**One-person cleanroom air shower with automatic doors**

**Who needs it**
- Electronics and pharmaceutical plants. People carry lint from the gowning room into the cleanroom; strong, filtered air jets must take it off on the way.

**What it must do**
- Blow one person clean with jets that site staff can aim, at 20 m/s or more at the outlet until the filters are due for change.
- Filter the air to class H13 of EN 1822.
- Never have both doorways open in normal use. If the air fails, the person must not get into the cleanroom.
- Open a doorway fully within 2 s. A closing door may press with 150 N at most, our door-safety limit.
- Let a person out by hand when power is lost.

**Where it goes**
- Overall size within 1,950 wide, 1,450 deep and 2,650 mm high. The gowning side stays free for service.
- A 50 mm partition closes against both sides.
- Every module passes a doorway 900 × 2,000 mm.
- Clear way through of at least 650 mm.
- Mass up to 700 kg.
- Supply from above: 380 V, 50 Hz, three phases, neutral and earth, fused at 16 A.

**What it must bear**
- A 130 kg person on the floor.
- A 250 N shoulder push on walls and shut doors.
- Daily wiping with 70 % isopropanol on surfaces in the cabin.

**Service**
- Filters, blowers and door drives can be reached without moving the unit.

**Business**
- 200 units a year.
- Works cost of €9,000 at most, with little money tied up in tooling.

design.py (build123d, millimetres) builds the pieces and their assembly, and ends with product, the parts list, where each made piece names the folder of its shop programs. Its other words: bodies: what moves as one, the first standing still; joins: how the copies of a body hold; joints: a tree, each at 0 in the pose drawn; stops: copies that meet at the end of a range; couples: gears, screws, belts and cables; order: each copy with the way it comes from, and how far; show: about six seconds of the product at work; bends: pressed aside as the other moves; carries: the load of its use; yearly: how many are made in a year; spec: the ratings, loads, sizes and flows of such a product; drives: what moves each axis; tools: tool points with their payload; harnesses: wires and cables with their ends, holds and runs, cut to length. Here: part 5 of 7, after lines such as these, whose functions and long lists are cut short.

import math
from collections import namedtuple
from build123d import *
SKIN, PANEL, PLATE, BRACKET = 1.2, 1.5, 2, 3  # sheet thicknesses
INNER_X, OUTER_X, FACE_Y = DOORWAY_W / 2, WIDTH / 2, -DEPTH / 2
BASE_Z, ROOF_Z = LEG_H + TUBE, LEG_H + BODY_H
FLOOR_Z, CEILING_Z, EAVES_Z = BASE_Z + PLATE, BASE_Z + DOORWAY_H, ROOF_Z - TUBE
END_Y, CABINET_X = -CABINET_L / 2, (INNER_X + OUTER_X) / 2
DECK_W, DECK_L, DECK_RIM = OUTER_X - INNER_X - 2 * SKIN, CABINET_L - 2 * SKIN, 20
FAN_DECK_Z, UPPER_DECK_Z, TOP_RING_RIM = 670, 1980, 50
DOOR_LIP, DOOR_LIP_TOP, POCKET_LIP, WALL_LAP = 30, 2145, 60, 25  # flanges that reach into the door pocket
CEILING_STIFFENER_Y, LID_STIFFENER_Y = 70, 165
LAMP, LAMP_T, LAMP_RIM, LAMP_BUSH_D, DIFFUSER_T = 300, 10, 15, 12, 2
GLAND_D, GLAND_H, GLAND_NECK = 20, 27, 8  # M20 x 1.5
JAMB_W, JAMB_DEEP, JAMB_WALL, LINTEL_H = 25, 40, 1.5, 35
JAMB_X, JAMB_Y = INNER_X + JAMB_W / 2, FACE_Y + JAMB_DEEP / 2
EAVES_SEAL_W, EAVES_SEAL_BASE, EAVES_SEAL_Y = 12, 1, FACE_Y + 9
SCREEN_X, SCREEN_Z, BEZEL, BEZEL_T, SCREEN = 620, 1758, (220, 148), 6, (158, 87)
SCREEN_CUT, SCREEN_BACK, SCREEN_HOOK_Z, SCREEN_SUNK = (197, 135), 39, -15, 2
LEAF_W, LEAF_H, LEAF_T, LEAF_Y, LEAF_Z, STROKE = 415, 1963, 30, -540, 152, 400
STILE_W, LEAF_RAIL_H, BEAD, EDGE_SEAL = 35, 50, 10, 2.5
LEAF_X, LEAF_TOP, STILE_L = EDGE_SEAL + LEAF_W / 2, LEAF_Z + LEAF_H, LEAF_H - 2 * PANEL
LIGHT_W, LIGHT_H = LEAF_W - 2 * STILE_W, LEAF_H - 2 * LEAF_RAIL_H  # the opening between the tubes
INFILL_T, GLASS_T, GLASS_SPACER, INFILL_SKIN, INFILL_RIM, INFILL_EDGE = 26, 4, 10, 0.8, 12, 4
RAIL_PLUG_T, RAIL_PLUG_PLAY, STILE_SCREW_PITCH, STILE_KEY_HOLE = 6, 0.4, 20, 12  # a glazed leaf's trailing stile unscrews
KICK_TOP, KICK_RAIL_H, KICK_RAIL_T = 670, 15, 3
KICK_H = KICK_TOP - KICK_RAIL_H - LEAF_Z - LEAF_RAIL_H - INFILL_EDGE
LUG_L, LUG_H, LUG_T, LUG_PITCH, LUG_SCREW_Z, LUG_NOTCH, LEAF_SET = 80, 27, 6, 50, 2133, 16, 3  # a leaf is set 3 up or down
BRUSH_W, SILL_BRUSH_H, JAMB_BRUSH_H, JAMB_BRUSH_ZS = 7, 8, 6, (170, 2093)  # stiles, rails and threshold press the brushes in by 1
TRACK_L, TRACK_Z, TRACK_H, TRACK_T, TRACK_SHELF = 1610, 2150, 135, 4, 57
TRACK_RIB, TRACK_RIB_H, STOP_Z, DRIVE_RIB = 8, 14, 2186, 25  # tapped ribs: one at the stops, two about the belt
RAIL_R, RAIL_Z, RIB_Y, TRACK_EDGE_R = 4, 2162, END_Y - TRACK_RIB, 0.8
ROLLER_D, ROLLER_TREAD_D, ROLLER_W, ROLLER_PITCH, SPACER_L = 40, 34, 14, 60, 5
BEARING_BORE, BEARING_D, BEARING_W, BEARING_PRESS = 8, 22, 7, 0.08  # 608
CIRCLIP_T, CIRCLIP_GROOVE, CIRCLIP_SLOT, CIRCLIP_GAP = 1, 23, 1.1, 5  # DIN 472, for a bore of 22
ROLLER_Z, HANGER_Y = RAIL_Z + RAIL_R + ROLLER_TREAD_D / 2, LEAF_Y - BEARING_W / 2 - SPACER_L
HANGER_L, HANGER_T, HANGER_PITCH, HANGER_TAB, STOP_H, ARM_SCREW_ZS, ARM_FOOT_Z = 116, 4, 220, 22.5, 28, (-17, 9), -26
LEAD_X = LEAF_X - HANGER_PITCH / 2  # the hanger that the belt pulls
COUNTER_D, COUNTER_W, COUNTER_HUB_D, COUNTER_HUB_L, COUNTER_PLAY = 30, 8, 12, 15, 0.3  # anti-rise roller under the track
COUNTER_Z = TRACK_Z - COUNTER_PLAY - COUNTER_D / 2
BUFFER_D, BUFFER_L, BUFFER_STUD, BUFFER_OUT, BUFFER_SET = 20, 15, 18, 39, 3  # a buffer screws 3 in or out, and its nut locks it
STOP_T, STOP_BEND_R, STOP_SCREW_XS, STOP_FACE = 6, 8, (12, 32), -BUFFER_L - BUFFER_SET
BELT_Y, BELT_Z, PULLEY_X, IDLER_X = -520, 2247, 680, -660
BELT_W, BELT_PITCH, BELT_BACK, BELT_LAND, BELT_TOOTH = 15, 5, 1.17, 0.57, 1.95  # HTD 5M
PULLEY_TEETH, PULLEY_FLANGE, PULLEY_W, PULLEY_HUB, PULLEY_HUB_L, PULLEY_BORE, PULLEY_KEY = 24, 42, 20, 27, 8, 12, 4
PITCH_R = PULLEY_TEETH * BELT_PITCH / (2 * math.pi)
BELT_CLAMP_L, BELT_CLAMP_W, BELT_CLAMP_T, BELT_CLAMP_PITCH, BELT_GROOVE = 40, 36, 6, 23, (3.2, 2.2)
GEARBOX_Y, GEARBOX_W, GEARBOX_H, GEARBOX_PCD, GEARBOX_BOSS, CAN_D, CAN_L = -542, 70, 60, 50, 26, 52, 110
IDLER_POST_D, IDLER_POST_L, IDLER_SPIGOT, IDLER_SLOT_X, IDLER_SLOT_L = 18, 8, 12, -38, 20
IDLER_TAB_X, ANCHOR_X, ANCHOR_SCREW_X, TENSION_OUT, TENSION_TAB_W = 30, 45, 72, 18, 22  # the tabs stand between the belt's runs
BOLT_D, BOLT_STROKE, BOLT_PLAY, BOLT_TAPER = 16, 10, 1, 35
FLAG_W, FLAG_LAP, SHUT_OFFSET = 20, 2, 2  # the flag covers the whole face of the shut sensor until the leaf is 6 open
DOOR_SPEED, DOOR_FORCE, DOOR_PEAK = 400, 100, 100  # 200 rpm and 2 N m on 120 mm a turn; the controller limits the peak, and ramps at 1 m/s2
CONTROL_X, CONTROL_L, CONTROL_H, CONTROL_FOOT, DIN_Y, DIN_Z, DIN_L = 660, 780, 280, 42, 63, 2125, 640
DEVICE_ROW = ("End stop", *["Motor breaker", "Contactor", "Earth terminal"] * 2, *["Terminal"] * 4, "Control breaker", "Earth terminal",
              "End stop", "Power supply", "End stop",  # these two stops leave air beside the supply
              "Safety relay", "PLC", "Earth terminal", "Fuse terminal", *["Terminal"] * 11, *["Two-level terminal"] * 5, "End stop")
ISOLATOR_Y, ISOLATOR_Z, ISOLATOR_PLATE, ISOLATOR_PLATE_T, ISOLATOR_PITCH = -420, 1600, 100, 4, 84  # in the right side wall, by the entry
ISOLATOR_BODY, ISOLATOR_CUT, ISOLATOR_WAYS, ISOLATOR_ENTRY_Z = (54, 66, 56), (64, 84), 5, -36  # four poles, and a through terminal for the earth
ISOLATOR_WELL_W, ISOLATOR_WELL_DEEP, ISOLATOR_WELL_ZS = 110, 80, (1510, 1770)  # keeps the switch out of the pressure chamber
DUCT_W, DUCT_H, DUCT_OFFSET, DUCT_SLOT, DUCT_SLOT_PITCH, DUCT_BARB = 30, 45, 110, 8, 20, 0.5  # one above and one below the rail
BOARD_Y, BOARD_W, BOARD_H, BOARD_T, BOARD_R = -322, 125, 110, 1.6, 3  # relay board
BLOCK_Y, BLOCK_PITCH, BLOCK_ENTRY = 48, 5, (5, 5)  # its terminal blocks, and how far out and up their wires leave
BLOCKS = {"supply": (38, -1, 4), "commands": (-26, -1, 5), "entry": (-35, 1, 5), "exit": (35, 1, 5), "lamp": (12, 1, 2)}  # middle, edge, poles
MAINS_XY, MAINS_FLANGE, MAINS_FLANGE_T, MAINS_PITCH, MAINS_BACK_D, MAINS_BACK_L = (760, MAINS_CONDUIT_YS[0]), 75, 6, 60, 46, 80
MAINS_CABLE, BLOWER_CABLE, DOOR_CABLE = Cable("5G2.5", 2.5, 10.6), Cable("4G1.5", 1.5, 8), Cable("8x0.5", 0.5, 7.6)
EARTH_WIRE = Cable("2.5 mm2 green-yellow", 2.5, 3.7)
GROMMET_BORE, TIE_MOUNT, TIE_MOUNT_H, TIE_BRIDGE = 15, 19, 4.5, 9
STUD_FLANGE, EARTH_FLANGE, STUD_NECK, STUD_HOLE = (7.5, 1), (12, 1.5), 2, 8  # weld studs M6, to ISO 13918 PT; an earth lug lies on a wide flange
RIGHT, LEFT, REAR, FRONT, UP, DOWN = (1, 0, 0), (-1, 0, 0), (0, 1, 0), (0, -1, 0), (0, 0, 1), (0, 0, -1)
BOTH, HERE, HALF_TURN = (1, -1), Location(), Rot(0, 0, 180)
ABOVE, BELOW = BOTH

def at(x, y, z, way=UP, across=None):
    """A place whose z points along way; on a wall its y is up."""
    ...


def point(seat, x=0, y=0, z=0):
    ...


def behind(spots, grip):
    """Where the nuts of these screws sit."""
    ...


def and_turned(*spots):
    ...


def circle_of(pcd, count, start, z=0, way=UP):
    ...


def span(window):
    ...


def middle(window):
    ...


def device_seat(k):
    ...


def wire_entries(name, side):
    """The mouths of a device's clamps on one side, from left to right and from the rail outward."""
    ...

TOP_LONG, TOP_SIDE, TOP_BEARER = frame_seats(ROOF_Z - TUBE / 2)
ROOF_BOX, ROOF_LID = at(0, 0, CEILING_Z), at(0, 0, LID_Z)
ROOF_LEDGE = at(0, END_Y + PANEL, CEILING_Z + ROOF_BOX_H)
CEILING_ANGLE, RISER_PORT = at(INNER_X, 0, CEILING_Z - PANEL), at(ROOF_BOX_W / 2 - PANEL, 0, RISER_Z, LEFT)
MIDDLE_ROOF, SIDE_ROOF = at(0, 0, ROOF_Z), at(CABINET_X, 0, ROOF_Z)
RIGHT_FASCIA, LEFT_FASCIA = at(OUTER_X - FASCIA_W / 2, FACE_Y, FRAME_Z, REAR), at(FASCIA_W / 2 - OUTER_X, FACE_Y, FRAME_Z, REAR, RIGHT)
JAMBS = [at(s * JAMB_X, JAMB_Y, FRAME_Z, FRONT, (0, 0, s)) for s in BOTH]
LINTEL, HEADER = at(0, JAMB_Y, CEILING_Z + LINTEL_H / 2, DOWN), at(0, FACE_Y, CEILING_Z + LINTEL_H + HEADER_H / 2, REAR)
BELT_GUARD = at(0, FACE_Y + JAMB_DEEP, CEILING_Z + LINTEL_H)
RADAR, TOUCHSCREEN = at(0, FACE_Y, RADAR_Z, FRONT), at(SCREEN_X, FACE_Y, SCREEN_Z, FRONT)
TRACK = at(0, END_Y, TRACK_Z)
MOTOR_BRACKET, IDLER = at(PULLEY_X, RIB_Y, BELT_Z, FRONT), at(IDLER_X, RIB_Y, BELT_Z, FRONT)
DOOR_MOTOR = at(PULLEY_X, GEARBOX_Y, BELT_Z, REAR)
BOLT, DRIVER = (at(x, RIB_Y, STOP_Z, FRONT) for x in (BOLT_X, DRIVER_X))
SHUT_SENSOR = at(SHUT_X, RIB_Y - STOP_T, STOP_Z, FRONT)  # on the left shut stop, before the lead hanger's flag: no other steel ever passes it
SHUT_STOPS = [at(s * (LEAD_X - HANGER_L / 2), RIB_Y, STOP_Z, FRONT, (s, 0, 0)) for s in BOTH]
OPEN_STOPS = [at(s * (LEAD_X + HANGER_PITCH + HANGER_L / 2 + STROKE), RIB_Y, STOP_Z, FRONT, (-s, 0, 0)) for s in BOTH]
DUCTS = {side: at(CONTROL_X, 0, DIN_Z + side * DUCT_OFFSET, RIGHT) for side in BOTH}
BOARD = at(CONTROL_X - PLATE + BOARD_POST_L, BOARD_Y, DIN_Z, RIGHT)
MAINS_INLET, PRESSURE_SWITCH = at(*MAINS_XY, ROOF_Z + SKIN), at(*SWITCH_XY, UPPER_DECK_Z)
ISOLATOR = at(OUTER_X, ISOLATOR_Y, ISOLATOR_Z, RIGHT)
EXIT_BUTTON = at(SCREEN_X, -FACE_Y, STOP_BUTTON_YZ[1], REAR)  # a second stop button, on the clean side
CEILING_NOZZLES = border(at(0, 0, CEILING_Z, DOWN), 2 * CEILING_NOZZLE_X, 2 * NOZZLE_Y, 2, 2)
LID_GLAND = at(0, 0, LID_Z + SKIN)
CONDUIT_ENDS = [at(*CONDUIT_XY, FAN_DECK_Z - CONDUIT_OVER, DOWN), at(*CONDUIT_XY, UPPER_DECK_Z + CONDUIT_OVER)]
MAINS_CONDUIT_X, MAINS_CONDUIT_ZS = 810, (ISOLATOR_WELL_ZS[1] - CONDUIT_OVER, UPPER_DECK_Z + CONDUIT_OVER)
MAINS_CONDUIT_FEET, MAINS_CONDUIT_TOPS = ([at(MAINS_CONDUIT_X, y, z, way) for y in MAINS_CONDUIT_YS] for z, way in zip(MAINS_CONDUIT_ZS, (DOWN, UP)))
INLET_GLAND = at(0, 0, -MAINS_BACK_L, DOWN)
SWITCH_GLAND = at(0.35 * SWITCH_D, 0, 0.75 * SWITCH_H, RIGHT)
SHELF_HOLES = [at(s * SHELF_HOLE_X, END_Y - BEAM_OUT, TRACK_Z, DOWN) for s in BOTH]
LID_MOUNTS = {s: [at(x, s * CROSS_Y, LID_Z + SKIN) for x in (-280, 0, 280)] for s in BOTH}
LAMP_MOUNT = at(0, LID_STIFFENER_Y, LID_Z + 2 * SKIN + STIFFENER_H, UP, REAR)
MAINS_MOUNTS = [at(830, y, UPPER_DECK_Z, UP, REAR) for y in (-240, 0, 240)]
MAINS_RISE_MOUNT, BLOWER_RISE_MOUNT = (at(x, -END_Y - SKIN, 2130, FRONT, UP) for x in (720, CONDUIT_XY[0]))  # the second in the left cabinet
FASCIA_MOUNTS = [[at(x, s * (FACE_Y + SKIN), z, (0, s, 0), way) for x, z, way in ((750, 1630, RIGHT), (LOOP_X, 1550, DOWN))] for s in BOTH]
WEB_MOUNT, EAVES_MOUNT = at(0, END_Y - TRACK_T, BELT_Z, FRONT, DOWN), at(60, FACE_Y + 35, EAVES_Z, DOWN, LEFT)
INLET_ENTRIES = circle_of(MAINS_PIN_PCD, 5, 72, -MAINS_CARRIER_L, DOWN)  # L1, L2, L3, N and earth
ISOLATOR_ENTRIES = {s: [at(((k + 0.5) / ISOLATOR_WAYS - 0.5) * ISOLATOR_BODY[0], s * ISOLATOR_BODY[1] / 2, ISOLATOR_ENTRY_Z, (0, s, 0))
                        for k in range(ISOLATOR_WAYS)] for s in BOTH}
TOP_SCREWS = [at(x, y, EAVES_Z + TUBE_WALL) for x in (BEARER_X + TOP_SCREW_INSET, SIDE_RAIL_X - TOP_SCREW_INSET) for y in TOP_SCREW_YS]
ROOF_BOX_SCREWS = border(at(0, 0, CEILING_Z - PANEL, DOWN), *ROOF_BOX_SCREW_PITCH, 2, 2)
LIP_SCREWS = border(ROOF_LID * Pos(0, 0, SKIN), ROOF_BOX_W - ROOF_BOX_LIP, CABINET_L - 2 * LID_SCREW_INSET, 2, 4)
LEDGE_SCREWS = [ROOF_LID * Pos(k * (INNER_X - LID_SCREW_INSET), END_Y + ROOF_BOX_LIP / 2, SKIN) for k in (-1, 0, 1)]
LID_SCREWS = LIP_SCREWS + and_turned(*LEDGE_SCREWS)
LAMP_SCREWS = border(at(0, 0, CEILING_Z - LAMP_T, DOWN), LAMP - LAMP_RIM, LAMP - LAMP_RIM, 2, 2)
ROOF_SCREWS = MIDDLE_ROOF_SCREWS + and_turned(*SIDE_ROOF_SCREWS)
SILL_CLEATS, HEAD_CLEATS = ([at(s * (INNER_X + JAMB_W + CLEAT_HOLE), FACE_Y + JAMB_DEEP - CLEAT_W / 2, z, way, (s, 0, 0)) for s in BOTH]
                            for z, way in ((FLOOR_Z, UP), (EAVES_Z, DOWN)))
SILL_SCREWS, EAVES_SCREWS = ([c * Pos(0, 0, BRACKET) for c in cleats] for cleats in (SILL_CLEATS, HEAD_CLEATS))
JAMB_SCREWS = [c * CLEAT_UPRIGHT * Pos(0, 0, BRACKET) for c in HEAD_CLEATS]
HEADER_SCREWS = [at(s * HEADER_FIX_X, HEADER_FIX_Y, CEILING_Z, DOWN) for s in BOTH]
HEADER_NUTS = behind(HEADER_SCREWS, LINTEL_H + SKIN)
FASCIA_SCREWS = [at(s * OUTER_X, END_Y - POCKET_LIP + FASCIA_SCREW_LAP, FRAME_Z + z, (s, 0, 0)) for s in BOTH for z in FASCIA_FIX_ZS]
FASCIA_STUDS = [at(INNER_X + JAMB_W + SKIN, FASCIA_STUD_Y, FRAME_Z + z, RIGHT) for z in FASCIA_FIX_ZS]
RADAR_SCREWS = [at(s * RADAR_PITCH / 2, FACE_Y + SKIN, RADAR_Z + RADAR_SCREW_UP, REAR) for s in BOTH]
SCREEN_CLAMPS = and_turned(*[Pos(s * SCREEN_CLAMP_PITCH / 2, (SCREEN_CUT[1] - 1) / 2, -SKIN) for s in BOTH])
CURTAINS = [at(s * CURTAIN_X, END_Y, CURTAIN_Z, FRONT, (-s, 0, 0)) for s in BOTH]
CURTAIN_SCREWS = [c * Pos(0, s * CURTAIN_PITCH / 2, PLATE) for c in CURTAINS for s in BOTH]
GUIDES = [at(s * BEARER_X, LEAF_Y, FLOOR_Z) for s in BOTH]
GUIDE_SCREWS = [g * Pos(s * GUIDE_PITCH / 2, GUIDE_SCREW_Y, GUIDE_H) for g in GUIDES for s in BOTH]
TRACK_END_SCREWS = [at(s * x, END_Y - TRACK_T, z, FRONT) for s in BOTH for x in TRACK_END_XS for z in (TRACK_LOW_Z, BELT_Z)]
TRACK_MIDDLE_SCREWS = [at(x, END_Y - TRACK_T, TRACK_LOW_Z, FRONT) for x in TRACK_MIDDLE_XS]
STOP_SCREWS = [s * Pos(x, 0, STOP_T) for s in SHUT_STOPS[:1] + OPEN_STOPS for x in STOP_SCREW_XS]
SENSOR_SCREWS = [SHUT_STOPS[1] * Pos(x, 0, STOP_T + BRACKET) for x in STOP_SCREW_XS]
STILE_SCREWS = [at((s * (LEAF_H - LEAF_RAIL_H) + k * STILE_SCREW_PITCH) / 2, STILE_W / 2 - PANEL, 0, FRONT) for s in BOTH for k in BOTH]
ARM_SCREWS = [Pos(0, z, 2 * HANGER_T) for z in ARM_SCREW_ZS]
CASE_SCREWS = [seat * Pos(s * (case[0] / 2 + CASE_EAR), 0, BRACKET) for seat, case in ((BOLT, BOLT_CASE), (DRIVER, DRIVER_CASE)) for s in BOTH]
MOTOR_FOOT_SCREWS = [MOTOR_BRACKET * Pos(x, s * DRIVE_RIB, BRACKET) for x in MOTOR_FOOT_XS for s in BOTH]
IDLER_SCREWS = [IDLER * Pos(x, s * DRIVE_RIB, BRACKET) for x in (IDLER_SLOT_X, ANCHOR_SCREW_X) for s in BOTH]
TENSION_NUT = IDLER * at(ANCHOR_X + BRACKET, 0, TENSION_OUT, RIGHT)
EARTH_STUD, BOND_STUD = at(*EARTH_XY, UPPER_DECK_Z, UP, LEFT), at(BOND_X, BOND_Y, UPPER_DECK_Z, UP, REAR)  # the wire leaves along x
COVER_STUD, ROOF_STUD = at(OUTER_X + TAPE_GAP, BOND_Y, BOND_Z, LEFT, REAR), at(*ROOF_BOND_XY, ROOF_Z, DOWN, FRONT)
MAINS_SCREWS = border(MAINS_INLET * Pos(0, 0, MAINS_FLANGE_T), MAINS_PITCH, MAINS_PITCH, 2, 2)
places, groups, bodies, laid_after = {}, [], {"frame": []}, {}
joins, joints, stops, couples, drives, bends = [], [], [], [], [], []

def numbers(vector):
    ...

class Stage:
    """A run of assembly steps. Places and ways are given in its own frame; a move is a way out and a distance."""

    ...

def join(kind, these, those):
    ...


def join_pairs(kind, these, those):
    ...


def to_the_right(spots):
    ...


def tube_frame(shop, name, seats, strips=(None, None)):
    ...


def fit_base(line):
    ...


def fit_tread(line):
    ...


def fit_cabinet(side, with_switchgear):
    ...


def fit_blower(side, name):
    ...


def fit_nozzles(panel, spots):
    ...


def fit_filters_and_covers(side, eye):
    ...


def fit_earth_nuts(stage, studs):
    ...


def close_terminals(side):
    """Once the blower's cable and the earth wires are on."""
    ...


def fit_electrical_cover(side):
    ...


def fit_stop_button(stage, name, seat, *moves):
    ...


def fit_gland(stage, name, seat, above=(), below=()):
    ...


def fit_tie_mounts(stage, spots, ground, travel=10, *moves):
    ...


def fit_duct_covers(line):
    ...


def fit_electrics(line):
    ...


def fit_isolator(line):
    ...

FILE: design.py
def fit_roof_box(line):
    box = line.aside()
    ceiling = box.sheet("Roof box", ROOF_BOX, m5=and_turned(*behind(TRACK_MIDDLE_SCREWS, TRACK_T + PANEL)), posts=behind(LIP_SCREWS, SKIN))
    for turn, way in ((HERE, LEFT), (HALF_TURN, RIGHT)):
        nuts = [turn * s for s in to_the_right(behind(ROOF_BOX_SCREWS, 2 * PANEL))]
        join("press", box.insert("Clinch nut M5", nuts, 20, way, 50, UP, 200), ceiling)
    join("weld", box.put("Stiffener", and_turned(ROOF_BOX * Pos(0, CEILING_STIFFENER_Y, PANEL)), UP, 200), ceiling)
    for turn, way in ((HERE, FRONT), (HALF_TURN, REAR)):
        join("weld", box.sheet("Roof box ledge", turn * ROOF_LEDGE, UP, 50, posts=behind([turn * s for s in LEDGE_SCREWS], SKIN)), ceiling)
        join("weld", box.put("Head trim", turn * Pos(0, END_Y, CEILING_Z), way, 50), ceiling)
    fit_nozzles(box, CEILING_NOZZLES)
    line.fit("ceiling", box, FRONT, 1100)
    line.insert("Washer screw M5x10", ROOF_BOX_SCREWS)
    join_pairs("press", line.insert("Port sleeve", and_turned(RISER_PORT), 70, UP, 200), ["Riser branch-1", "Riser branch-2"])
    lid = line.aside()
    sheet = lid.put("Roof box lid", ROOF_LID)
    hats = join("weld", lid.put("Stiffener", and_turned(ROOF_LID * Pos(0, LID_STIFFENER_Y, SKIN)), UP, 50), sheet)
    fit_tie_mounts(lid, LID_MOUNTS[1] + LID_MOUNTS[-1], sheet)
    fit_tie_mounts(lid, [LAMP_MOUNT], hats[:1])
    join("glue", lid.put("Roof box tape", ROOF_LID, DOWN, 50), sheet)
    fit_gland(lid, "Small gland", LID_GLAND)
    line.fit("lid", lid, UP, 150)
    line.insert("Screw M5x10", LID_SCREWS)
    top = line.aside()
    long_rails, side_rails, bearers = tube_frame(top, "Top", (TOP_LONG, TOP_SIDE, TOP_BEARER))
    join("weld", top.put("Middle bulkhead", Pos(0, -END_Y, ROOF_Z), UP, 100), bearers)
    sides = top.put("Side bulkhead", [Pos(s * CABINET_X, -END_Y, ROOF_Z) for s in BOTH], UP, 100)
    join_pairs("weld", 2 * sides, side_rails + bearers)
    line.fit("top frame", top, UP, 100)
    line.insert("Washer screw M6x12", and_turned(*TOP_SCREWS), 80)
    return long_rails


def fit_lamp(end):
    lamp, diffuser = end.enter("Lamp housing", ROOF_BOX), end.enter("Lamp diffuser", ROOF_BOX * Pos(0, 0, -LAMP_T))
    end.step(lamp + join("glue", diffuser, lamp), DOWN, 100, FRONT, 800)  # a lip of the frame holds the diffuser
    end.insert("Tapping screw 3.5x16", LAMP_SCREWS)


def fit_roof_sheets(line):
    line.put("Middle roof sheet", MIDDLE_ROOF, UP, 50)
    sheet = line.aside()
    plate = sheet.put("Inlet roof sheet", SIDE_ROOF)
    join("weld", sheet.insert("Earth stud", [ROOF_STUD]), plate)
    fit_earth_nuts(sheet, [ROOF_STUD])
    sheet.insert("Mains inlet", [MAINS_INLET], 50)
    sheet.insert("Screw M4x16", MAINS_SCREWS, 50)
    sheet.insert("Nut M4", behind(MAINS_SCREWS, MAINS_FLANGE_T + SKIN), 40)
    sheet.put("Mains inlet hood", MAINS_INLET, DOWN, 50)
    sheet.insert("Mains gland", [MAINS_INLET * INLET_GLAND])
    line.fit("roof sheet", sheet, UP, 150)
    line.lay("Inlet cable", "Roof bond")
    line.put("Side roof sheet", HALF_TURN * SIDE_ROOF, UP, 50)
    line.insert("Tapping screw 4.8x13", ROOF_SCREWS)


def fit_stile(stage, name, k):
    stile = stage.put(name, Location((k * (LEAF_W - STILE_W) / 2, 0), k * 90), UP, 50)
    join("weld", stage.insert("Stile cap", [at(k * (LEAF_W - STILE_W) / 2, n * STILE_L / 2, 0, (0, n, 0)) for n in BOTH]), stile)
    return stile


def fit_glazing(leaf, s, leading, rails):
    """The glass slides into the beads from the trailing side, and the screwed stile shuts it in."""
    trailing = (s, 0, 0)
    plugs = [at(s * (LIGHT_W / 2 - RAIL_PLUG_T), k * (LEAF_RAIL_H - LEAF_H) / 2, 0, trailing, REAR) for k in BOTH]
    join_pairs("weld", leaf.insert("Rail plug", plugs), rails)
    upright = {k: at(k * LIGHT_W / 2, 0, 0, (-k, 0, 0), REAR) for k in BOTH}
    join("weld", leaf.put("Long bead", upright[-s], UP, 50), leading)
    join_pairs("weld", leaf.put("Short bead", [at(0, -k * LIGHT_H / 2, 0, (0, k, 0), RIGHT) for k in BOTH], UP, 50), rails)
    side = leaf.aside()
    stile = fit_stile(side, "Screwed stile", s)
    join("weld", side.put("Long bead", upright[s], UP, 50), stile)
    light = leaf.aside()
    light.put("Pane", HERE)
    light.put("Glazing channel", HERE)
    light.steps[-1]["in_place"] = "wound"  # one strip, notched at the corners
    leaf.fit("glazing", light, trailing, LEAF_W)
    leaf.fit("stile", side, trailing, 50)
    leaf.insert("Screw M6x10", [Location((s * (LEAF_W - STILE_W) / 2, 0), s * 90) * screw for screw in STILE_SCREWS], 60)


def fit_infill(leaf, s, leading, rails):
    """The outer skin is welded into the frame; the core and the inner skin are bonded to it over their whole faces."""
    stiles = leading + join("weld", fit_stile(leaf, "Leaf stile", s), rails)
    outer = join("weld", leaf.put("Leaf infill", at(0, 0, INFILL_T / 2, DOWN), UP, 50), stiles + rails)
    core = join("glue", leaf.put("Leaf core", HERE, DOWN, 50), outer)
    inner = join("glue", leaf.put("Leaf infill", Pos(0, 0, -INFILL_T / 2), DOWN, 50), core)
    low = INFILL_EDGE - LIGHT_H / 2
    join("glue", leaf.put("Kick plate", Pos(0, low + KICK_H / 2, -INFILL_T / 2 - INFILL_SKIN), DOWN, 50), inner)
    join("glue", leaf.put("Kick rail", Pos(0, low + KICK_H + KICK_RAIL_H / 2, -(INFILL_T + KICK_RAIL_T) / 2), DOWN, 50), inner)


def fit_counter_roller(end, leaf, seat, s):
    """Comes along the top of the leaf from the pocket, and is pushed up its slot against a feeler gauge."""
    wheel, axle = f"counter roller {len(places.get('Counter roller', [])) + 1}", seat * Pos(0, COUNTER_Z - ROLLER_Z)
    spot = axle * Pos(0, 0, -COUNTER_HUB_L)
    end.step(end.enter("Counter roller hub", spot, leaf) + end.enter("Counter roller", spot, wheel),
             REAR, 10, (s, 0, 0), CABINET_X - abs(seat.position.X), DOWN, 40, FRONT, 150)
    end.put("Screw M6x16", axle * Pos(0, 0, HANGER_T), FRONT, 30, body=leaf)
    end.joint(wheel, "hinge", leaf, spot)


def fit_leaf(end, name, s, glazed):
    leaf = end.aside(at(s * LEAF_X, LEAF_Y, LEAF_Z + LEAF_H / 2, FRONT), name)
    leading = fit_stile(leaf, "Leading stile", -s)
    join("weld", leaf.put("Flush pull", Location((s * (STILE_W - LEAF_W) / 2, 0, -LEAF_T / 2), -s * 90), DOWN, 50), leading)
    rails = join("weld", leaf.put("Leaf rail", [at(0, k * (LEAF_RAIL_H - LEAF_H) / 2, 0, (0, -k, 0), RIGHT) for k in BOTH], UP, 50), leading)
    lugs = [Pos(k * HANGER_PITCH / 2, LEAF_H / 2, LEAF_Y - HANGER_Y - LUG_T) for k in BOTH]
    join("weld", leaf.put("Leaf lug", lugs, REAR, 50), rails[1:])
    (fit_glazing if glazed else fit_infill)(leaf, s, leading, rails)
    join("glue", leaf.insert("Edge seal", [at(-s * LEAF_W / 2, 0, 0, (-s, 0, 0), REAR)]), leading)
    join("glue", leaf.insert("Sill brush", [at(0, -LEAF_H / 2, 0, FRONT)]), rails[:1])
    end.fit("leaf", leaf, FRONT, 200)

    hangers = []
    for x in (s * LEAD_X, s * (LEAD_X + HANGER_PITCH)):
        seat = at(x, HANGER_Y, ROLLER_Z, FRONT)
        hanger = end.aside(seat, name)
        hangers += hanger.put("Hanger", HERE)
        way_out = (UP, RAIL_R, FRONT, 100)
        if x == -LEAD_X:
            way_out = (LEFT, FLAG_W, *way_out)
            flag = at(HANGER_L / 2 - HANGER_T - FLAG_LAP + FLAG_W / 2, STOP_Z - ROLLER_Z, -HANGER_TAB, DOWN)
            join("weld", hanger.insert("Shut flag", [flag]), hangers)
        for k in BOTH:
            axle = Pos(k * ROLLER_PITCH / 2, 0, -SPACER_L - BEARING_W)
            wheel = f"roller {len(places.get('Roller', [])) + 1}"
            roller = hanger.aside(axle, wheel)
            tyre = roller.put("Roller", Pos(0, 0, BEARING_W / 2))
            outer = join("press", roller.enter("Bearing outer ring", HERE), tyre)
            roller.step(outer + roller.enter("Bearing inner ring", HERE, name), DOWN, 20)
            join("snap", roller.put("Circlip", Pos(0, 0, -CIRCLIP_SLOT), DOWN, 20), tyre)
            roller.joint(wheel, "hinge", name, HERE)
            hanger.put("Roller spacer", axle * Pos(0, 0, BEARING_W), DOWN, 30)
            hanger.fit("roller", roller, DOWN, 40)
            hanger.insert("Cap screw M8x20", behind([axle], 0), 30)
            hanger.insert("Thin nut M8", [Pos(k * ROLLER_PITCH / 2, 0, HANGER_T)])
        end.fit("hanger", hanger, *way_out)
        screws = [seat * Pos(k * LUG_PITCH / 2, LUG_SCREW_Z - ROLLER_Z, HANGER_T) for k in BOTH]
        end.put("Screw M6x10", screws, FRONT, 20, body=name)
        fit_counter_roller(end, name, seat, s)
    return hangers


def fit_belt_arm(end, name, s):
    """The right leaf is clamped to the belt's lower run, the left one to its upper."""
    arm = end.aside(body=name)
    arm.steps = end.steps
    seat = at(s * LEAD_X, HANGER_Y, ROLLER_Z, FRONT)
    land = at(s * LEAD_X, BELT_Y, BELT_Z - s * (PITCH_R - BELT_LAND), (0, 0, s))
    clamp = arm.put("Belt clamp", land, FRONT, 100)
    arm.put("Lower belt arm" if s > 0 else "Upper belt arm", seat, FRONT, 100)
    arm.insert("Countersunk screw M5x8", [seat * screw for screw in ARM_SCREWS])
    screws, out = [land * Pos(0, k * BELT_CLAMP_PITCH / 2, BELT_CLAMP_T) for k in BOTH], (RIGHT, 40, FRONT, 150)
    arm.insert("Screw M4x20", screws, 21, *out)
    arm.insert("Nylon-insert nut M4", behind(screws, BELT_CLAMP_T + BELT_LAND + BELT_BACK + HANGER_T), 9, *out)
    return clamp


def fit_operator(end, door, glazed):
    right, left, pulley, idler, bolt = (f"{door} {part}" for part in ("right leaf", "left leaf", "pulley", "idler", "bolt"))
    track = end.put("Track", TRACK, FRONT, 200)
    end.insert("Washer screw M5x10", TRACK_END_SCREWS + TRACK_MIDDLE_SCREWS)
    fit_tie_mounts(end, [WEB_MOUNT], track)
    end.insert("Shelf grommet", SHELF_HOLES)
    buffers = []
    for seat in SHUT_STOPS + OPEN_STOPS:
        stop = end.aside(seat)
        stop.put("Stop bracket", HERE)
        spot = [at(-BUFFER_L, 0, BUFFER_OUT, RIGHT)]
        buffers += stop.insert("Stop buffer", spot)
        stop.insert("Nut M6", behind(spot, BUFFER_SET + STOP_T))
        end.fit("stop", stop, FRONT, 150)
    end.put("Shut sensor", SHUT_SENSOR, FRONT, 150)
    end.put("Door controller", DRIVER, FRONT, 150)
    end.insert("Screw M5x12", STOP_SCREWS)
    end.insert("Screw M5x16", SENSOR_SCREWS)
    end.insert("Screw M5x10", CASE_SCREWS[2:])
    end.lay(f"{door.title()} sensor leads")
    if door == "entry":
        end.lay("Entry door cable", "Screen cable")
    else:
        end.lay("Signal loom", "Exit stop loom")
        fit_lamp(end)  # its cable is in now, and this doorway is still open
    lock, pin = end.enter("Door lock case", BOLT), end.enter("Door lock bolt", BOLT * Pos(0, 0, 2 + BOLT_STROKE), bolt)
    end.step(lock + pin, FRONT, 150)
    end.insert("Screw M5x10", CASE_SCREWS[:2])
    end.joint(bolt, "slide", "frame", BOLT, DOWN, range=[0, BOLT_STROKE])
    drives.append({"joint": bolt, "by": lock + pin, "rated": 20, "peak": 40, "speed": 50, "brake": False})

    for k, (name, s) in enumerate(zip((right, left), BOTH)):
        hangers = fit_leaf(end, name, s, glazed)
        end.joint(name, "slide", "frame", Pos(s * LEAD_X, BELT_Y, BELT_Z - s * PITCH_R), (s, 0, 0), range=[0, STROKE], after={bolt: BOLT_STROKE})
        stops.append({"joint": name, "at": 0, "between": [hangers[0], buffers[k]]})
        stops.append({"joint": name, "at": STROKE, "between": [hangers[1], buffers[k + 2]]})

    drive = end.aside(DOOR_MOTOR)
    drive.put("Door motor bracket", DOOR_MOTOR.inverse() * MOTOR_BRACKET)
    in_mesh = Rot(0, 0, 180 / PULLEY_TEETH)
    motor = drive.step(drive.enter("Door motor case", HERE) + drive.enter("Door motor shaft", in_mesh, pulley), DOWN, 60)
    drive.insert("Screw M5x10", circle_of(GEARBOX_PCD, 4, 45, BRACKET))
    hub = in_mesh * Pos(0, 0, BELT_Y - GEARBOX_Y)
    wheel = drive.put("Drive pulley", hub, UP, 60, body=pulley)
    screw = hub * at(0, PULLEY_BORE / 2 + 6, -(PULLEY_W + PULLEY_HUB_L) / 2, REAR)
    drive.put("Set screw M5x6", screw, Plane(screw).z_dir, 12, body=pulley)
    end.fit("door drive", drive, FRONT, 150)
    tension = end.aside(IDLER)
    slide = tension.put("Idler slide", HERE)
    join("weld", tension.put("Idler post", Pos(0, 0, BRACKET), UP, 40), slide)
    sleeve = Pos(0, 0, BRACKET + IDLER_POST_L)
    loose_wheel = tension.enter("Idler wheel", in_mesh * Pos(0, 0, RIB_Y - BELT_Y), idler)
    tension.step(tension.enter("Idler sleeve", sleeve) + loose_wheel, UP, 40)
    tension.insert("Cap screw M8x30", [sleeve * Pos(0, 0, PULLEY_W + 2)], 40)
    end.fit("idler", tension, FRONT, 150)
    jack = end.aside()
    jack.sheet("Tension anchor", IDLER, m6=behind([TENSION_NUT], BRACKET))
    jack.insert("Thin nut M6", [TENSION_NUT])
    jack.insert("Hex screw M6x30", [IDLER * at(IDLER_TAB_X + 30, 0, TENSION_OUT, RIGHT)], 40)
    end.fit("tensioner", jack, FRONT, 150)
    end.insert("Screw M5x10", MOTOR_FOOT_SCREWS + IDLER_SCREWS)
    end.lay(f"{door.title()} drive leads")
    belt = end.put("Door belt", at(IDLER_X, BELT_Y + BELT_W / 2, BELT_Z, FRONT))
    end.steps[-1]["in_place"] = "wound"  # an endless belt, laid over both wheels with the idler slid in
    clamps = [fit_belt_arm(end, name, s) for name, s in zip((right, left), BOTH)]
    end.joint(pulley, "hinge", "frame", MOTOR_BRACKET)
    end.joint(idler, "hinge", "frame", IDLER)
    lead = PULLEY_TEETH * BELT_PITCH
    couples.append({"follows": pulley, "drive": right, "ratio": 360 / lead, "between": wheel + clamps[0], "belt": belt[0]})
    couples.append({"follows": left, "drive": pulley, "ratio": lead / 360, "between": clamps[1] + wheel, "belt": belt[0]})
    couples.append({"follows": idler, "drive": pulley, "between": loose_wheel + wheel, "belt": belt[0]})
    drives.append({"joint": right, "by": motor, "rated": DOOR_FORCE, "peak": DOOR_PEAK, "speed": DOOR_SPEED, "brake": False})


def fit_fascia(end, name, seat, outward):
    """Slides sideways until the studs in its inner rim stand in the jamb."""
    fascia = end.aside()
    sheet = fascia.put(name, seat)
    studs = [seat * RIGHT_FASCIA.inverse() * s for s in behind(FASCIA_STUDS, 0)]
    join("press", fascia.put("Clinch stud M4x10", studs, outward, 20), sheet)
    if name == "Button fascia":
        fit_tie_mounts(fascia, [HALF_TURN * s for s in FASCIA_MOUNTS[1]], sheet)
        fit_stop_button(fascia, "exit stop button", HALF_TURN * EXIT_BUTTON)
        fascia.lay("Exit button lead")
    if name == "Screen fascia":
        fit_tie_mounts(fascia, FASCIA_MOUNTS[0], sheet)
        housing = fascia.enter("Touchscreen housing", TOUCHSCREEN)
        fascia.step(housing + fascia.enter("Touchscreen glass", TOUCHSCREEN * Pos(0, 0, BEZEL_T - SCREEN_SUNK)), FRONT, 80)
        for pair, way in ((SCREEN_CLAMPS[:2], UP), (SCREEN_CLAMPS[2:], DOWN)):
            join("clamp", fascia.put("Touchscreen clamp", [TOUCHSCREEN * c for c in pair], way, 20), housing)
        fascia.lay("Screen lead")
    end.fit("fascia", fascia, outward, 20, FRONT, 150)


def fit_brushes(stage, y, way, sides, head):
    """Round the doorway, against one face of the leaves."""
    upright = join_pairs("glue", stage.insert("Jamb brush", [at(s * JAMB_X, y, middle(JAMB_BRUSH_ZS), way, UP) for s in BOTH]), sides)
    join("glue", stage.insert("Head brush", [at(0, y, JAMB_BRUSH_ZS[1] + BRUSH_W / 2, way)]), head)
    return upright


def fit_portal(end, top_rail, walls, trim, with_screen):
    end.put("Light curtain", CURTAINS, FRONT, 150)
    end.insert("Tapping screw 3.5x9.5", CURTAIN_SCREWS)
    door, inner_brushes = "entry" if with_screen else "exit", fit_brushes(end, END_Y - DOOR_LIP, FRONT, walls, [trim])
    fit_tie_mounts(end, [EAVES_MOUNT], [top_rail])
    fit_operator(end, door, glazed=with_screen)
    for seat, s in zip(GUIDES, BOTH):
        end.put("Floor guide", seat, (s, 0, 0), 60, FRONT, 150)
        end.insert("Washer screw M5x30", [g for g in GUIDE_SCREWS if s * g.position.X > 0], 40, (s, 0, 0), 100, FRONT, 150)

    frame = end.aside()
    lintel = frame.put("Lintel", LINTEL)
    join("weld", frame.insert("Lintel sleeve", behind(HEADER_SCREWS, 0), 60), lintel)
    jambs = join("weld", frame.put("Jamb", JAMBS, FRONT, 60), lintel)
    join("weld", frame.put("Belt guard", BELT_GUARD, REAR, 50), lintel)
    join_pairs("weld", frame.put("Jamb cleat", SILL_CLEATS, REAR, 50), jambs)
    for side, *brushes in zip(("right", "left"), inner_brushes, fit_brushes(frame, FACE_Y + JAMB_DEEP, REAR, jambs, lintel)):
        proud = [name for name in bodies[f"{door} {side} leaf"] if name.startswith(("Long bead", "Short bead", "Kick rail"))]
        bends.extend([pile, name] for pile in brushes[:2 if with_screen else 1] for name in proud)  # these lay the pile over as they pass
        bends.extend([brushes[0], name] for name in bodies[f"{door} {side} leaf"] if name.startswith("Flush pull"))
    join("glue", end.put("Eaves seal", Pos(0, EAVES_SEAL_Y, EAVES_Z), FRONT, 50), [top_rail])
    end.fit("door frame", frame, FRONT, 100)
    end.insert("Washer screw M5x10", SILL_SCREWS)
    end.put("Head cleat", HEAD_CLEATS, DOWN, 10, FRONT, 60)
    end.insert("Tapping screw 4.8x16", EAVES_SCREWS + JAMB_SCREWS)

    fit_fascia(end, "Fascia" if with_screen else "Button fascia", LEFT_FASCIA, LEFT)
    fit_fascia(end, "Screen fascia" if with_screen else "Fascia", RIGHT_FASCIA, RIGHT)
    end.insert("Washer screw M5x10", FASCIA_SCREWS)
    header = end.aside()
    header.sheet("Header cover", HEADER, m5=HEADER_NUTS)
    header.step(header.enter("Approach sensor case", RADAR) + header.enter("Approach sensor lens", RADAR), FRONT, 50)
    header.insert("Screw M4x8", RADAR_SCREWS)
    end.fit("header", header, FRONT, 100)
    end.insert("Screw M5x40", HEADER_SCREWS, 60)


line, turned = Stage(), Stage(HALF_TURN)
turned.steps = line.steps
fit_base(line)
fit_cabinet(line, with_switchgear=True)
fit_cabinet(turned, with_switchgear=False)
fit_blower(line, "right blower")
fit_blower(turned, "left blower")
fit_electrics(line)
top_rails = fit_roof_box(line)
line.lay("Left power loom", "Right cover bond", "Left cover bond")
close_terminals(line)
close_terminals(turned)
fit_tread(line)
fit_filters_and_covers(line, "Optical probe")
fit_filters_and_covers(turned, "Reflector")
fit_portal(line, top_rails[0], ["Button frame-1", "Inner frame-1"], "Head trim-1", with_screen=True)
fit_portal(turned, top_rails[1], ["Inner frame-1", "Button frame-1"], "Head trim-2", with_screen=False)
fit_roof_sheets(line)
fit_isolator(line)
fit_duct_covers(line)
fit_electrical_cover(line)
fit_electrical_cover(turned)

# ---------------------------------------------------------------- Wiring

# Each device's mark, which its number follows, and its clamps above and below, from left to right. No clamp takes two wires.
# X1 to X4 carry L1, L2, L3 and N; X5 to X8 the fused 24 V; X9 to X12 0 V; X13 the unfused 24 V; X14 and X15 link the stop buttons.
# On a two-level terminal a goes through to c, and b to d.
MARKS = {
    "Motor breaker": ("Q", "1 3 5 13", "2 4 6 14"), "Contactor": ("K", "1 3 5 21 A2", "2 4 6 22 A1"), "Control breaker": ("F", "3 1", "4 2"),
    "Power supply": ("G", "+1 +2 -1 -2", "spare PE N L"), "Safety relay": ("KS", "S11 S21 S12 S22 A1 A2 spare Y32", "14 13 23 24 33 34 S33 S34"),
    "PLC": ("PLC", "A B I1 I2 I3 I4 I5 I6 I7 I8 I9 I10 I11 I12 I13 I14 M L+", "Q1 Q2 Q3 Q4 Q5 Q6 C1 nc1 Q7 Q8 C2 nc2 Q9 Q10 C3 nc3 nc4 FE"),
    "Terminal": ("X", "a b", "c d"), "Two-level terminal": ("XS", "a b", "c d"), "Earth terminal": ("XE", "a b", "c d"), "Fuse terminal": ("XF", "2", "1")}
STRAIGHT, TAIL = 40, 12  # a cable runs straight so far from a bush or duct, and a wire from its clamp
FAN = 30  # a jacket ends so far before its first core turns off
LANES = [(deep, out) for deep in (7, 11, 15, 19) for out in (10, 6, 2, -2, -6, -10)]  # of single wires in a duct; the cables lie over them
LOOM_LANE, SWITCH_LEAD = (28, 7), PRESSURE_SWITCH * SWITCH_GLAND * Pos(0, 0, GLAND_H)
CONTROL, RETURN, PORT = "0.5 mm2 dark blue", "0.5 mm2 blue-white", "PLC1:A"  # the serial pair goes to that clamp and the next
MAINS_CORES = (("L1", "brown", 3.6), ("L2", "black", 2.8), ("L3", "grey", 2.8), ("N", "blue", 0.8), ("PE", "green-yellow", 0))
BLOWER_AMPS, BOARD_AMPS, FUSED_AMPS, STOP_AMPS, INPUT_AMPS = 1.4, 7.2, 1.2, 0.05, 0.01
EXIT_STOP_CORES = (("STOP_A2", "brown", STOP_AMPS, 1, "stop in.1", "X14:d"), ("STOP_A3", "white", STOP_AMPS, 2, "stop out.1", "XS2:c"),
                   ("STOP_B2", "blue", STOP_AMPS, 3, "stop in.2", "X15:d"), ("STOP_B3", "black", STOP_AMPS, 4, "stop out.2", "XS2:d"))

harnesses, taken = [], {}
clamps = {f"J{k + 1}": ("Relay board-1", BOARD * at(x, edge * (BLOCK_Y + BLOCK_ENTRY[0]), BOARD_T + BLOCK_ENTRY[1], (0, edge, 0)))
          for k, (x, edge, _) in enumerate(BLOCKS.values())}
for place, device in enumerate(DEVICE_ROW):
    number, (mark, *rows) = DEVICE_ROW[:place + 1].count(device), MARKS.get(device, [None])
    for edge, labels in zip(BOTH, rows):
        for label, mouth in zip(labels.split(), wire_entries(device, edge)):
            clamps[f"{mark}{number}:{label}"] = (f"{device}-{number}", device_seat(place) * mouth)


def level(spot, z):
    return Vector(spot.X, spot.Y, z)


def bundle(*cables):
    return 1.2 * math.hypot(*[cable.d for cable in cables])


def through(grommet, x=0, y=0):
    """Into a grommet from the side of its flange, and out behind."""
    return [point(grommet, x, y, s * STRAIGHT / 2) for s in BOTH]


def end_of(pin):
    return pin.split(".")[0]


def pin_of(pin):
    return pin if "." in pin else pin + ".1"


def side_of(clamp):
    return ABOVE if clamps[clamp][1].position.Z > DIN_Z else BELOW


def slot_of(clamp):
    return (clamps[clamp][1].position.Y // DUCT_SLOT_PITCH + 0.5) * DUCT_SLOT_PITCH


def in_duct(side, y, deep, out):
    """So far off the control plate, and so far from the duct's middle away from the rail."""
    return point(DUCTS[side], y, side * out, deep)


def ducted(side, start, end):
    """Names the duct for a wire that lies in it for most of its way."""
    return {"in": f"Wire duct-{BOTH.index(side) + 1}"} if abs(end - start) > DUCT_OFFSET else {}


def tail(clamp):
    """From a clamp to the nearest slot. The wires that share a slot pass it one over the other."""
    mouth, slot = clamps[clamp][1], slot_of(clamp)
    beside, deep = mouth.position.Y - slot, min(mouth.position.X - CONTROL_X, DUCT_H - TAIL)
    return [point(mouth, z=TAIL), in_duct(side_of(clamp), slot + 0.15 * beside, deep + 0.6 * beside, -0.75 * DUCT_W)]


class Harness:
    """Its places are given in the frame of its stage. A run lists ends and holds, the free lengths between them, and points on the way."""

    def __init__(self, name, stage=line):
        self.stage, self.ends, self.holds, self.runs, self.wires, self.cables = stage, {}, {}, [], [], []
        harnesses.append({"name": name, "after": laid_after[name], "ends": self.ends, "holds": self.holds, "runs": self.runs,
                          "wires": self.wires, "cables": self.cables})

    def nearest(self, piece, seat):
        gaps = [(place.position - (self.stage.frame * seat).position).length for place in places[piece]]
        return f"{piece}-{gaps.index(min(gaps)) + 1}"

    def end(self, name, by, piece, seat, pins=(), **more):
        """The wires leave along the z of seat, and the pins count along its x."""
        out, row = (self.stage.way(way) for way in (Plane(seat).z_dir, Plane(seat).x_dir))
        self.ends[name] = {"by": by, "at": self.stage.point(seat.position), "out": out, "row": row, **more}
        if piece:
            self.ends[name]["on"] = self.nearest(piece, seat)
        if pins:
            self.ends[name]["pins"] = {str(k + 1): self.stage.point(pin.position) for k, pin in enumerate(pins)}
        return name

    def ring(self, name, stud, on_the_bench=False):
        more = {"after": self.nearest("Earth stud", stud)} if on_the_bench else {}
        return self.end(name, "ring M6", "Earth stud", stud * at(0, 0, EARTH_FLANGE[1], RIGHT, UP), **more)

    def clamp(self, name):
        copy, mouth = clamps[name]
        self.ends[name] = ({"on": copy, "by": "ferrule", "at": numbers(mouth.position), "out": numbers(Plane(mouth).z_dir)} if ":" in name
                           else {"board": copy, "ref": name})
        if name == PORT:
            self.ends[name]["pins"] = {"1": numbers(mouth.position), "2": numbers(clamps["PLC1:B"][1].position)}
        return name

    def strip(self, name, spot, way):
        self.ends[name] = {"by": "strip", "at": self.stage.point(spot), "along": self.stage.way(way)}
        return name

    def grip(self, name, piece, seat, z=GLAND_H / 2):
        self.holds[name] = {"by": self.nearest(piece, seat), "at": self.stage.point(point(seat, z=z)), "along": self.stage.way(Plane(seat).z_dir)}
        return name

    def ties(self, name, seats, d, piece="Tie mount"):
        """A straight row of ties round a bundle of that diameter, as part of a run."""
        via, lift = [], d / 2 + (TIE_MOUNT_H if piece == "Tie mount" else 0)
        for before, seat in zip([None, *seats], seats):
            tie = f"{name} {sum(hold.startswith(name) for hold in self.holds) + 1}"
            self.holds[tie] = {"tie": self.nearest(piece, seat), "at": self.stage.point(point(seat, z=lift)), "along": self.stage.way(Plane(seat).x_dir)}
            via += [round((seat.position - before.position).length), tie] if before else [tie]
        return via

    def run(self, *via, **more):
        self.runs.append({"via": [self.stage.point(v) if isinstance(v, (tuple, Vector)) else v for v in via], **more})
        return via[-1]

    def wire(self, net, start, end, kind, amps=0):
        self.wires.append([net, pin_of(start), pin_of(end), kind, amps])

    def cable(self, cable, start, end, *cores):
        """Each core: net, colour, amps, and its pin at either end. Beyond a stripped end it goes on as a wire."""
        rows = []
        for k, (net, colour, amps, *pins) in enumerate(cores, 1):
            row = [net]
            for name, pin in zip((start, end), pins):
                stripped = self.ends[name]["by"] == "strip"
                row.append(str(k if stripped else pin))
                if stripped:
                    self.wire(net, f"{name}.{k}", pin, f"{cable.mm2} mm2 {'green-yellow' if colour == 'screen' else colour}", amps)
            rows.append([*row, colour, amps])
        self.cables.append({"kind": f"{cable.kind} cable", "d": cable.d, "from": start, "to": end, "cores": rows})

    def branch(self, strip, clamp):
        (near, slot), side = tail(clamp), side_of(clamp)
        self.run(strip, level(slot, DUCTS[side].position.Z), slot, near, self.clamp(clamp), dressed=True,
                 **ducted(side, self.ends[strip]["at"][1], slot.Y), **({"cover": "twisted"} if clamp == PORT else {}))

    def land(self, name, cable, start, mouth, lane, *cores):
        """The last part of a cable's run: into a duct by its rear (1) or front (-1) mouth, to where its cores part for their clamps."""
        ends = list(dict.fromkeys(end_of(core[-1]) for core in cores))
        side, y = side_of(ends[0]), mouth * (max(mouth * slot_of(end) for end in ends) + FAN)
        self.strip(name, in_duct(side, y, *lane), (0, -mouth, 0))
        for end in ends:
            self.branch(name, end)
        self.cable(cable, start, name, *cores)
        return [in_duct(side, mouth * (CONTROL_L / 2 + out), *lane) for out in (STRAIGHT, 0)] + [name]

    def link(self, net, start, end, kind=CONTROL, amps=INPUT_AMPS):
        """A single wire between two clamps at the same duct, in the first lane that is free all the way."""
        a, b = (self.clamp(end_of(pin)) for pin in (start, end))
        side, tails, (low, high) = side_of(a), (tail(a), tail(b)), sorted((slot_of(a), slot_of(b)))
        lane = next(lane for lane in LANES if all(last < low or first > high for first, last in taken.setdefault((side, lane), [])))
        taken[side, lane].append((low, high))
        self.run(a, *tails[0], *[in_duct(side, slot.Y, *lane) for _, slot in tails], *tails[1][::-1], b, dressed=True, **ducted(side, low, high))
        self.wire(net, start, end, kind, amps)


def wire_panel_mains():
    """Ahead of the breakers 2.5 mm2, for the supply's 16 A fuse; behind them 1.5 mm2."""
    panel = Harness("Panel mains wiring")
    for k, (fed, side) in enumerate(zip("cd", ("RIGHT", "LEFT")), 1):
        for n in (1, 2, 3):
            panel.link(f"L{n}", f"X{n}:{fed}", f"Q{k}:{2 * n}", "2.5 mm2 black", BLOWER_AMPS)
            panel.link(f"{side}_L{n}", f"Q{k}:{2 * n - 1}", f"K{k}:{2 * n - 1}", "1.5 mm2 black", BLOWER_AMPS)
    for net, colour, feed, pole, load in (("L1", "black", "X1:b", 1, "G1:L"), ("N", "light blue", "X4:b", 3, "G1:N")):
        panel.link(net, feed, f"F1:{pole}", f"2.5 mm2 {colour}", 0.8)
        panel.link(f"SUPPLY_{net}", f"F1:{pole + 1}", load, f"1.5 mm2 {colour}", 0.8)
    panel.link("PE", "XE3:c", "G1:PE", "1.5 mm2 green-yellow", 0)


def wire_panel_control():
    """Ahead of the fuses 1.5 mm2, for all that the power supply gives; behind them 0.5 mm2."""
    panel = Harness("Panel control wiring")
    for net, start, end, amps in (("+24V", "G1:+1", "X13:a", BOARD_AMPS + FUSED_AMPS), ("GND", "G1:-1", "X9:a", BOARD_AMPS + FUSED_AMPS),
                                  ("+24V", "X13:c", "J1.2", BOARD_AMPS), ("GND", "X12:c", "J1.1", BOARD_AMPS), ("+24V", "X13:d", "XF1:1", FUSED_AMPS),
                                  ("+24V", "J1.3", "KS1:13", 5.5), ("SAFE", "KS1:14", "J1.4", 5.5)):  # a safety contact for door motors and bolts
        panel.link(net, start, end, "1.5 mm2 blue-white" if net == "GND" else "1.5 mm2 dark blue", amps)
    panel.link("GND>PE", "X11:c", "XE4:c", "1.5 mm2 green-yellow", 0)
    panel.link("PE", "XE4:d", "PLC1:FE", "1.5 mm2 green-yellow", 0)
    for start, end, amps in (("XF1:2", "X8:a", FUSED_AMPS), ("X5:a", "KS1:A1", 0.1), ("X5:b", "PLC1:L+", 0.25), ("X6:a", "Q1:13", INPUT_AMPS),
                             ("X5:c", "KS1:23", 0.3), ("X5:d", "PLC1:C1", 0.15)):
        panel.link("FUSED", start, end, CONTROL, amps)
    for start, end, amps in (("X9:b", "KS1:A2", 0.1), ("X10:a", "PLC1:M", 0.25), ("X10:b", "K1:A2", 0.15), ("X11:a", "K2:A2", 0.15)):
        panel.link("GND", start, end, RETURN, amps)
    panel.link("SAFE_COILS", "KS1:24", "PLC1:C2", amps=0.3)  # and one for the contactors
    panel.link("RIGHT_RUN", "PLC1:Q7", "K1:A1", amps=0.15)
    panel.link("LEFT_RUN", "PLC1:Q8", "K2:A1", amps=0.15)
    for k, net in enumerate(("ENTRY_CALL", "EXIT_CALL", "ENTRY_LOCK", "EXIT_LOCK", "LIGHT"), 1):
        panel.link(net, f"PLC1:Q{k}", f"J2.{k}", amps=0.03)
    for signal in (("RESET", "PLC1:Q6", "K1:22"), ("RESET_K1", "K1:21", "K2:21"), ("RESET_K2", "K2:22", "KS1:S34"),
                   ("BREAKER_Q1", "Q1:14", "Q2:14"), ("BREAKERS", "Q2:13", "PLC1:I14"), ("READY", "KS1:Y32", "PLC1:I13"),
                   ("STOP_A1", "KS1:S11", "XS1:a"), ("STOP_B1", "KS1:S21", "XS1:b"), ("STOP_A3", "KS1:S12", "XS2:a"), ("STOP_B3", "KS1:S22", "XS2:b"),
                   ("OPEN", "XS3:a", "PLC1:I1"), ("OCCUPIED", "XS3:b", "PLC1:I2"), ("RIGHT_FLOW", "XS4:a", "PLC1:I3"), ("RIGHT_SPENT", "XS4:b", "PLC1:I4"),
                   ("LEFT_FLOW", "XS5:a", "PLC1:I5"), ("LEFT_SPENT", "XS5:b", "PLC1:I6")):
        panel.link(*signal)


def mains_clamps(mains, name, piece, entries, **more):
    """An end for the four live cores, and one for the earth: it is left longer, so that it lets go last."""
    live = Pos(sum((entry.position for entry in entries[:4]), Vector()) / 4 - entries[0].position) * entries[0]
    mains.end(name, "ferrule", piece, live, entries[:4], **more)
    mains.end(f"{name} earth", "ferrule", piece, entries[4], **more)
    return [f"{name}.{k + 1}" for k in range(4)] + [f"{name} earth"]


def up_from_the_isolator(mains, k, side, *bights):
    """In the well the cores lie in bights, so that the switch is wired outside the wall."""
    foot, entries = MAINS_CONDUIT_FEET[k], ISOLATOR_ENTRIES[side]
    pins = mains_clamps(mains, "isolator", "Isolator", [ISOLATOR * entry for entry in entries])
    mains.strip("well", point(foot, z=TAIL), DOWN)
    for end, x, (first, *others) in zip(("isolator", "isolator earth"), (entries[1].position.X / 2, entries[4].position.X), bights):
        mains.run("well", point(foot, z=2 * TAIL), point(ISOLATOR, foot.position.Y - ISOLATOR_Y, *first),
                  *[point(ISOLATOR, x, *corner) for corner in others], end, dressed=True)
    mains.run("well", int(TAIL + span(MAINS_CONDUIT_ZS) + GLAND_H / 2), mains.grip("conduit", "Mains gland", MAINS_CONDUIT_TOPS[k]))
    return pins


def wire_mains():
    back, low, gland = TAIL - ISOLATOR_WELL_DEEP, ISOLATOR_WELL_ZS[0] - ISOLATOR_Z, MAINS_INLET * INLET_GLAND
    mains = Harness("Inlet cable")  # goes onto the inlet on the bench; its bight lets the roof sheet lift 140
    at_switch = up_from_the_isolator(mains, 0, ABOVE, *[((128, back), (104, back), (100, front), (76, front), (62, ISOLATOR_ENTRY_Z)) for front in (-16, -6)])
    at_inlet = mains_clamps(mains, "inlet", "Mains inlet", [MAINS_INLET * entry for entry in INLET_ENTRIES], after="Mains inlet-1")
    mains.run("conduit", 400, point(gland, 0, -130, 120), mains.grip("gland", "Mains gland", gland, TAIL),
              TAIL + GLAND_NECK, mains.strip("hood", point(gland, z=-GLAND_NECK), UP))
    mains.run("hood", "inlet", dressed=True)
    mains.run("hood", 56, "inlet earth")
    cores = [(net if net == "PE" else f"{net}_IN", *core, *pins) for (net, *core), *pins in zip(MAINS_CORES, at_inlet, at_switch)]
    mains.cable(MAINS_CABLE, "hood", "well", *cores)

    mains = Harness("Mains feed")  # along the outer wall, away from the signals, to the rear of the upper duct
    at_switch = up_from_the_isolator(mains, 1, BELOW, *[((60, back), (low + up, back), (low + up, ISOLATOR_ENTRY_Z)) for up in (16, 6)])
    cores = [(*core, *pins) for core, *pins in zip(MAINS_CORES, at_switch, ("X1:a", "X2:a", "X3:a", "X4:a", "XE3:a"))]
    mains.run("conduit", 275, point(MAINS_CONDUIT_TOPS[1], 25, STRAIGHT, 2 * STRAIGHT), *mains.ties("deck", MAINS_MOUNTS, MAINS_CABLE.d),
              385, point(CONDUIT_ENDS[1], -60, 0, TAIL), *mains.ties("rise", [MAINS_RISE_MOUNT], MAINS_CABLE.d),
              385, *mains.land("duct", MAINS_CABLE, "well", 1, (37, 7), *cores))


def wire_bonds():
    """Each sheet that comes off takes its wire on the bench. A cover can stand 450 off on its wire."""
    earth, (near, slot) = Harness("Right cabinet earth"), tail("XE1:c")
    earth.run(earth.ring("stud", EARTH_STUD), point(EARTH_STUD, FAN, 0, 4), level(slot, UPPER_DECK_Z + 4), slot, near, earth.clamp("XE1:c"), dressed=True)
    earth.wire("PE", "stud", "XE1:c", EARTH_WIRE.kind)
    earth, (near, slot) = Harness("Roof bond"), tail("XE2:a")
    bight, over = point(ROOF_STUD, 2 * STRAIGHT, 0, 4), EAVES_Z - DECK_RIM
    earth.run(earth.ring("stud", ROOF_STUD, on_the_bench=True), bight, level(bight, over), level(slot, over), slot, near, earth.clamp("XE2:a"), dressed=True)
    earth.wire("PE", "stud", "XE2:a", EARTH_WIRE.kind)
    for side, stage in (("Right", line), ("Left", turned)):
        earth = Harness(f"{side} cover bond", stage)
        earth.run(earth.ring("deck", BOND_STUD), 520, point(BOND_STUD, 260, 0, 25), point(COVER_STUD, 260, 0, FAN),
                  earth.ring("cover", COVER_STUD, on_the_bench=True))
        earth.wire("PE", "deck", "cover", EARTH_WIRE.kind)
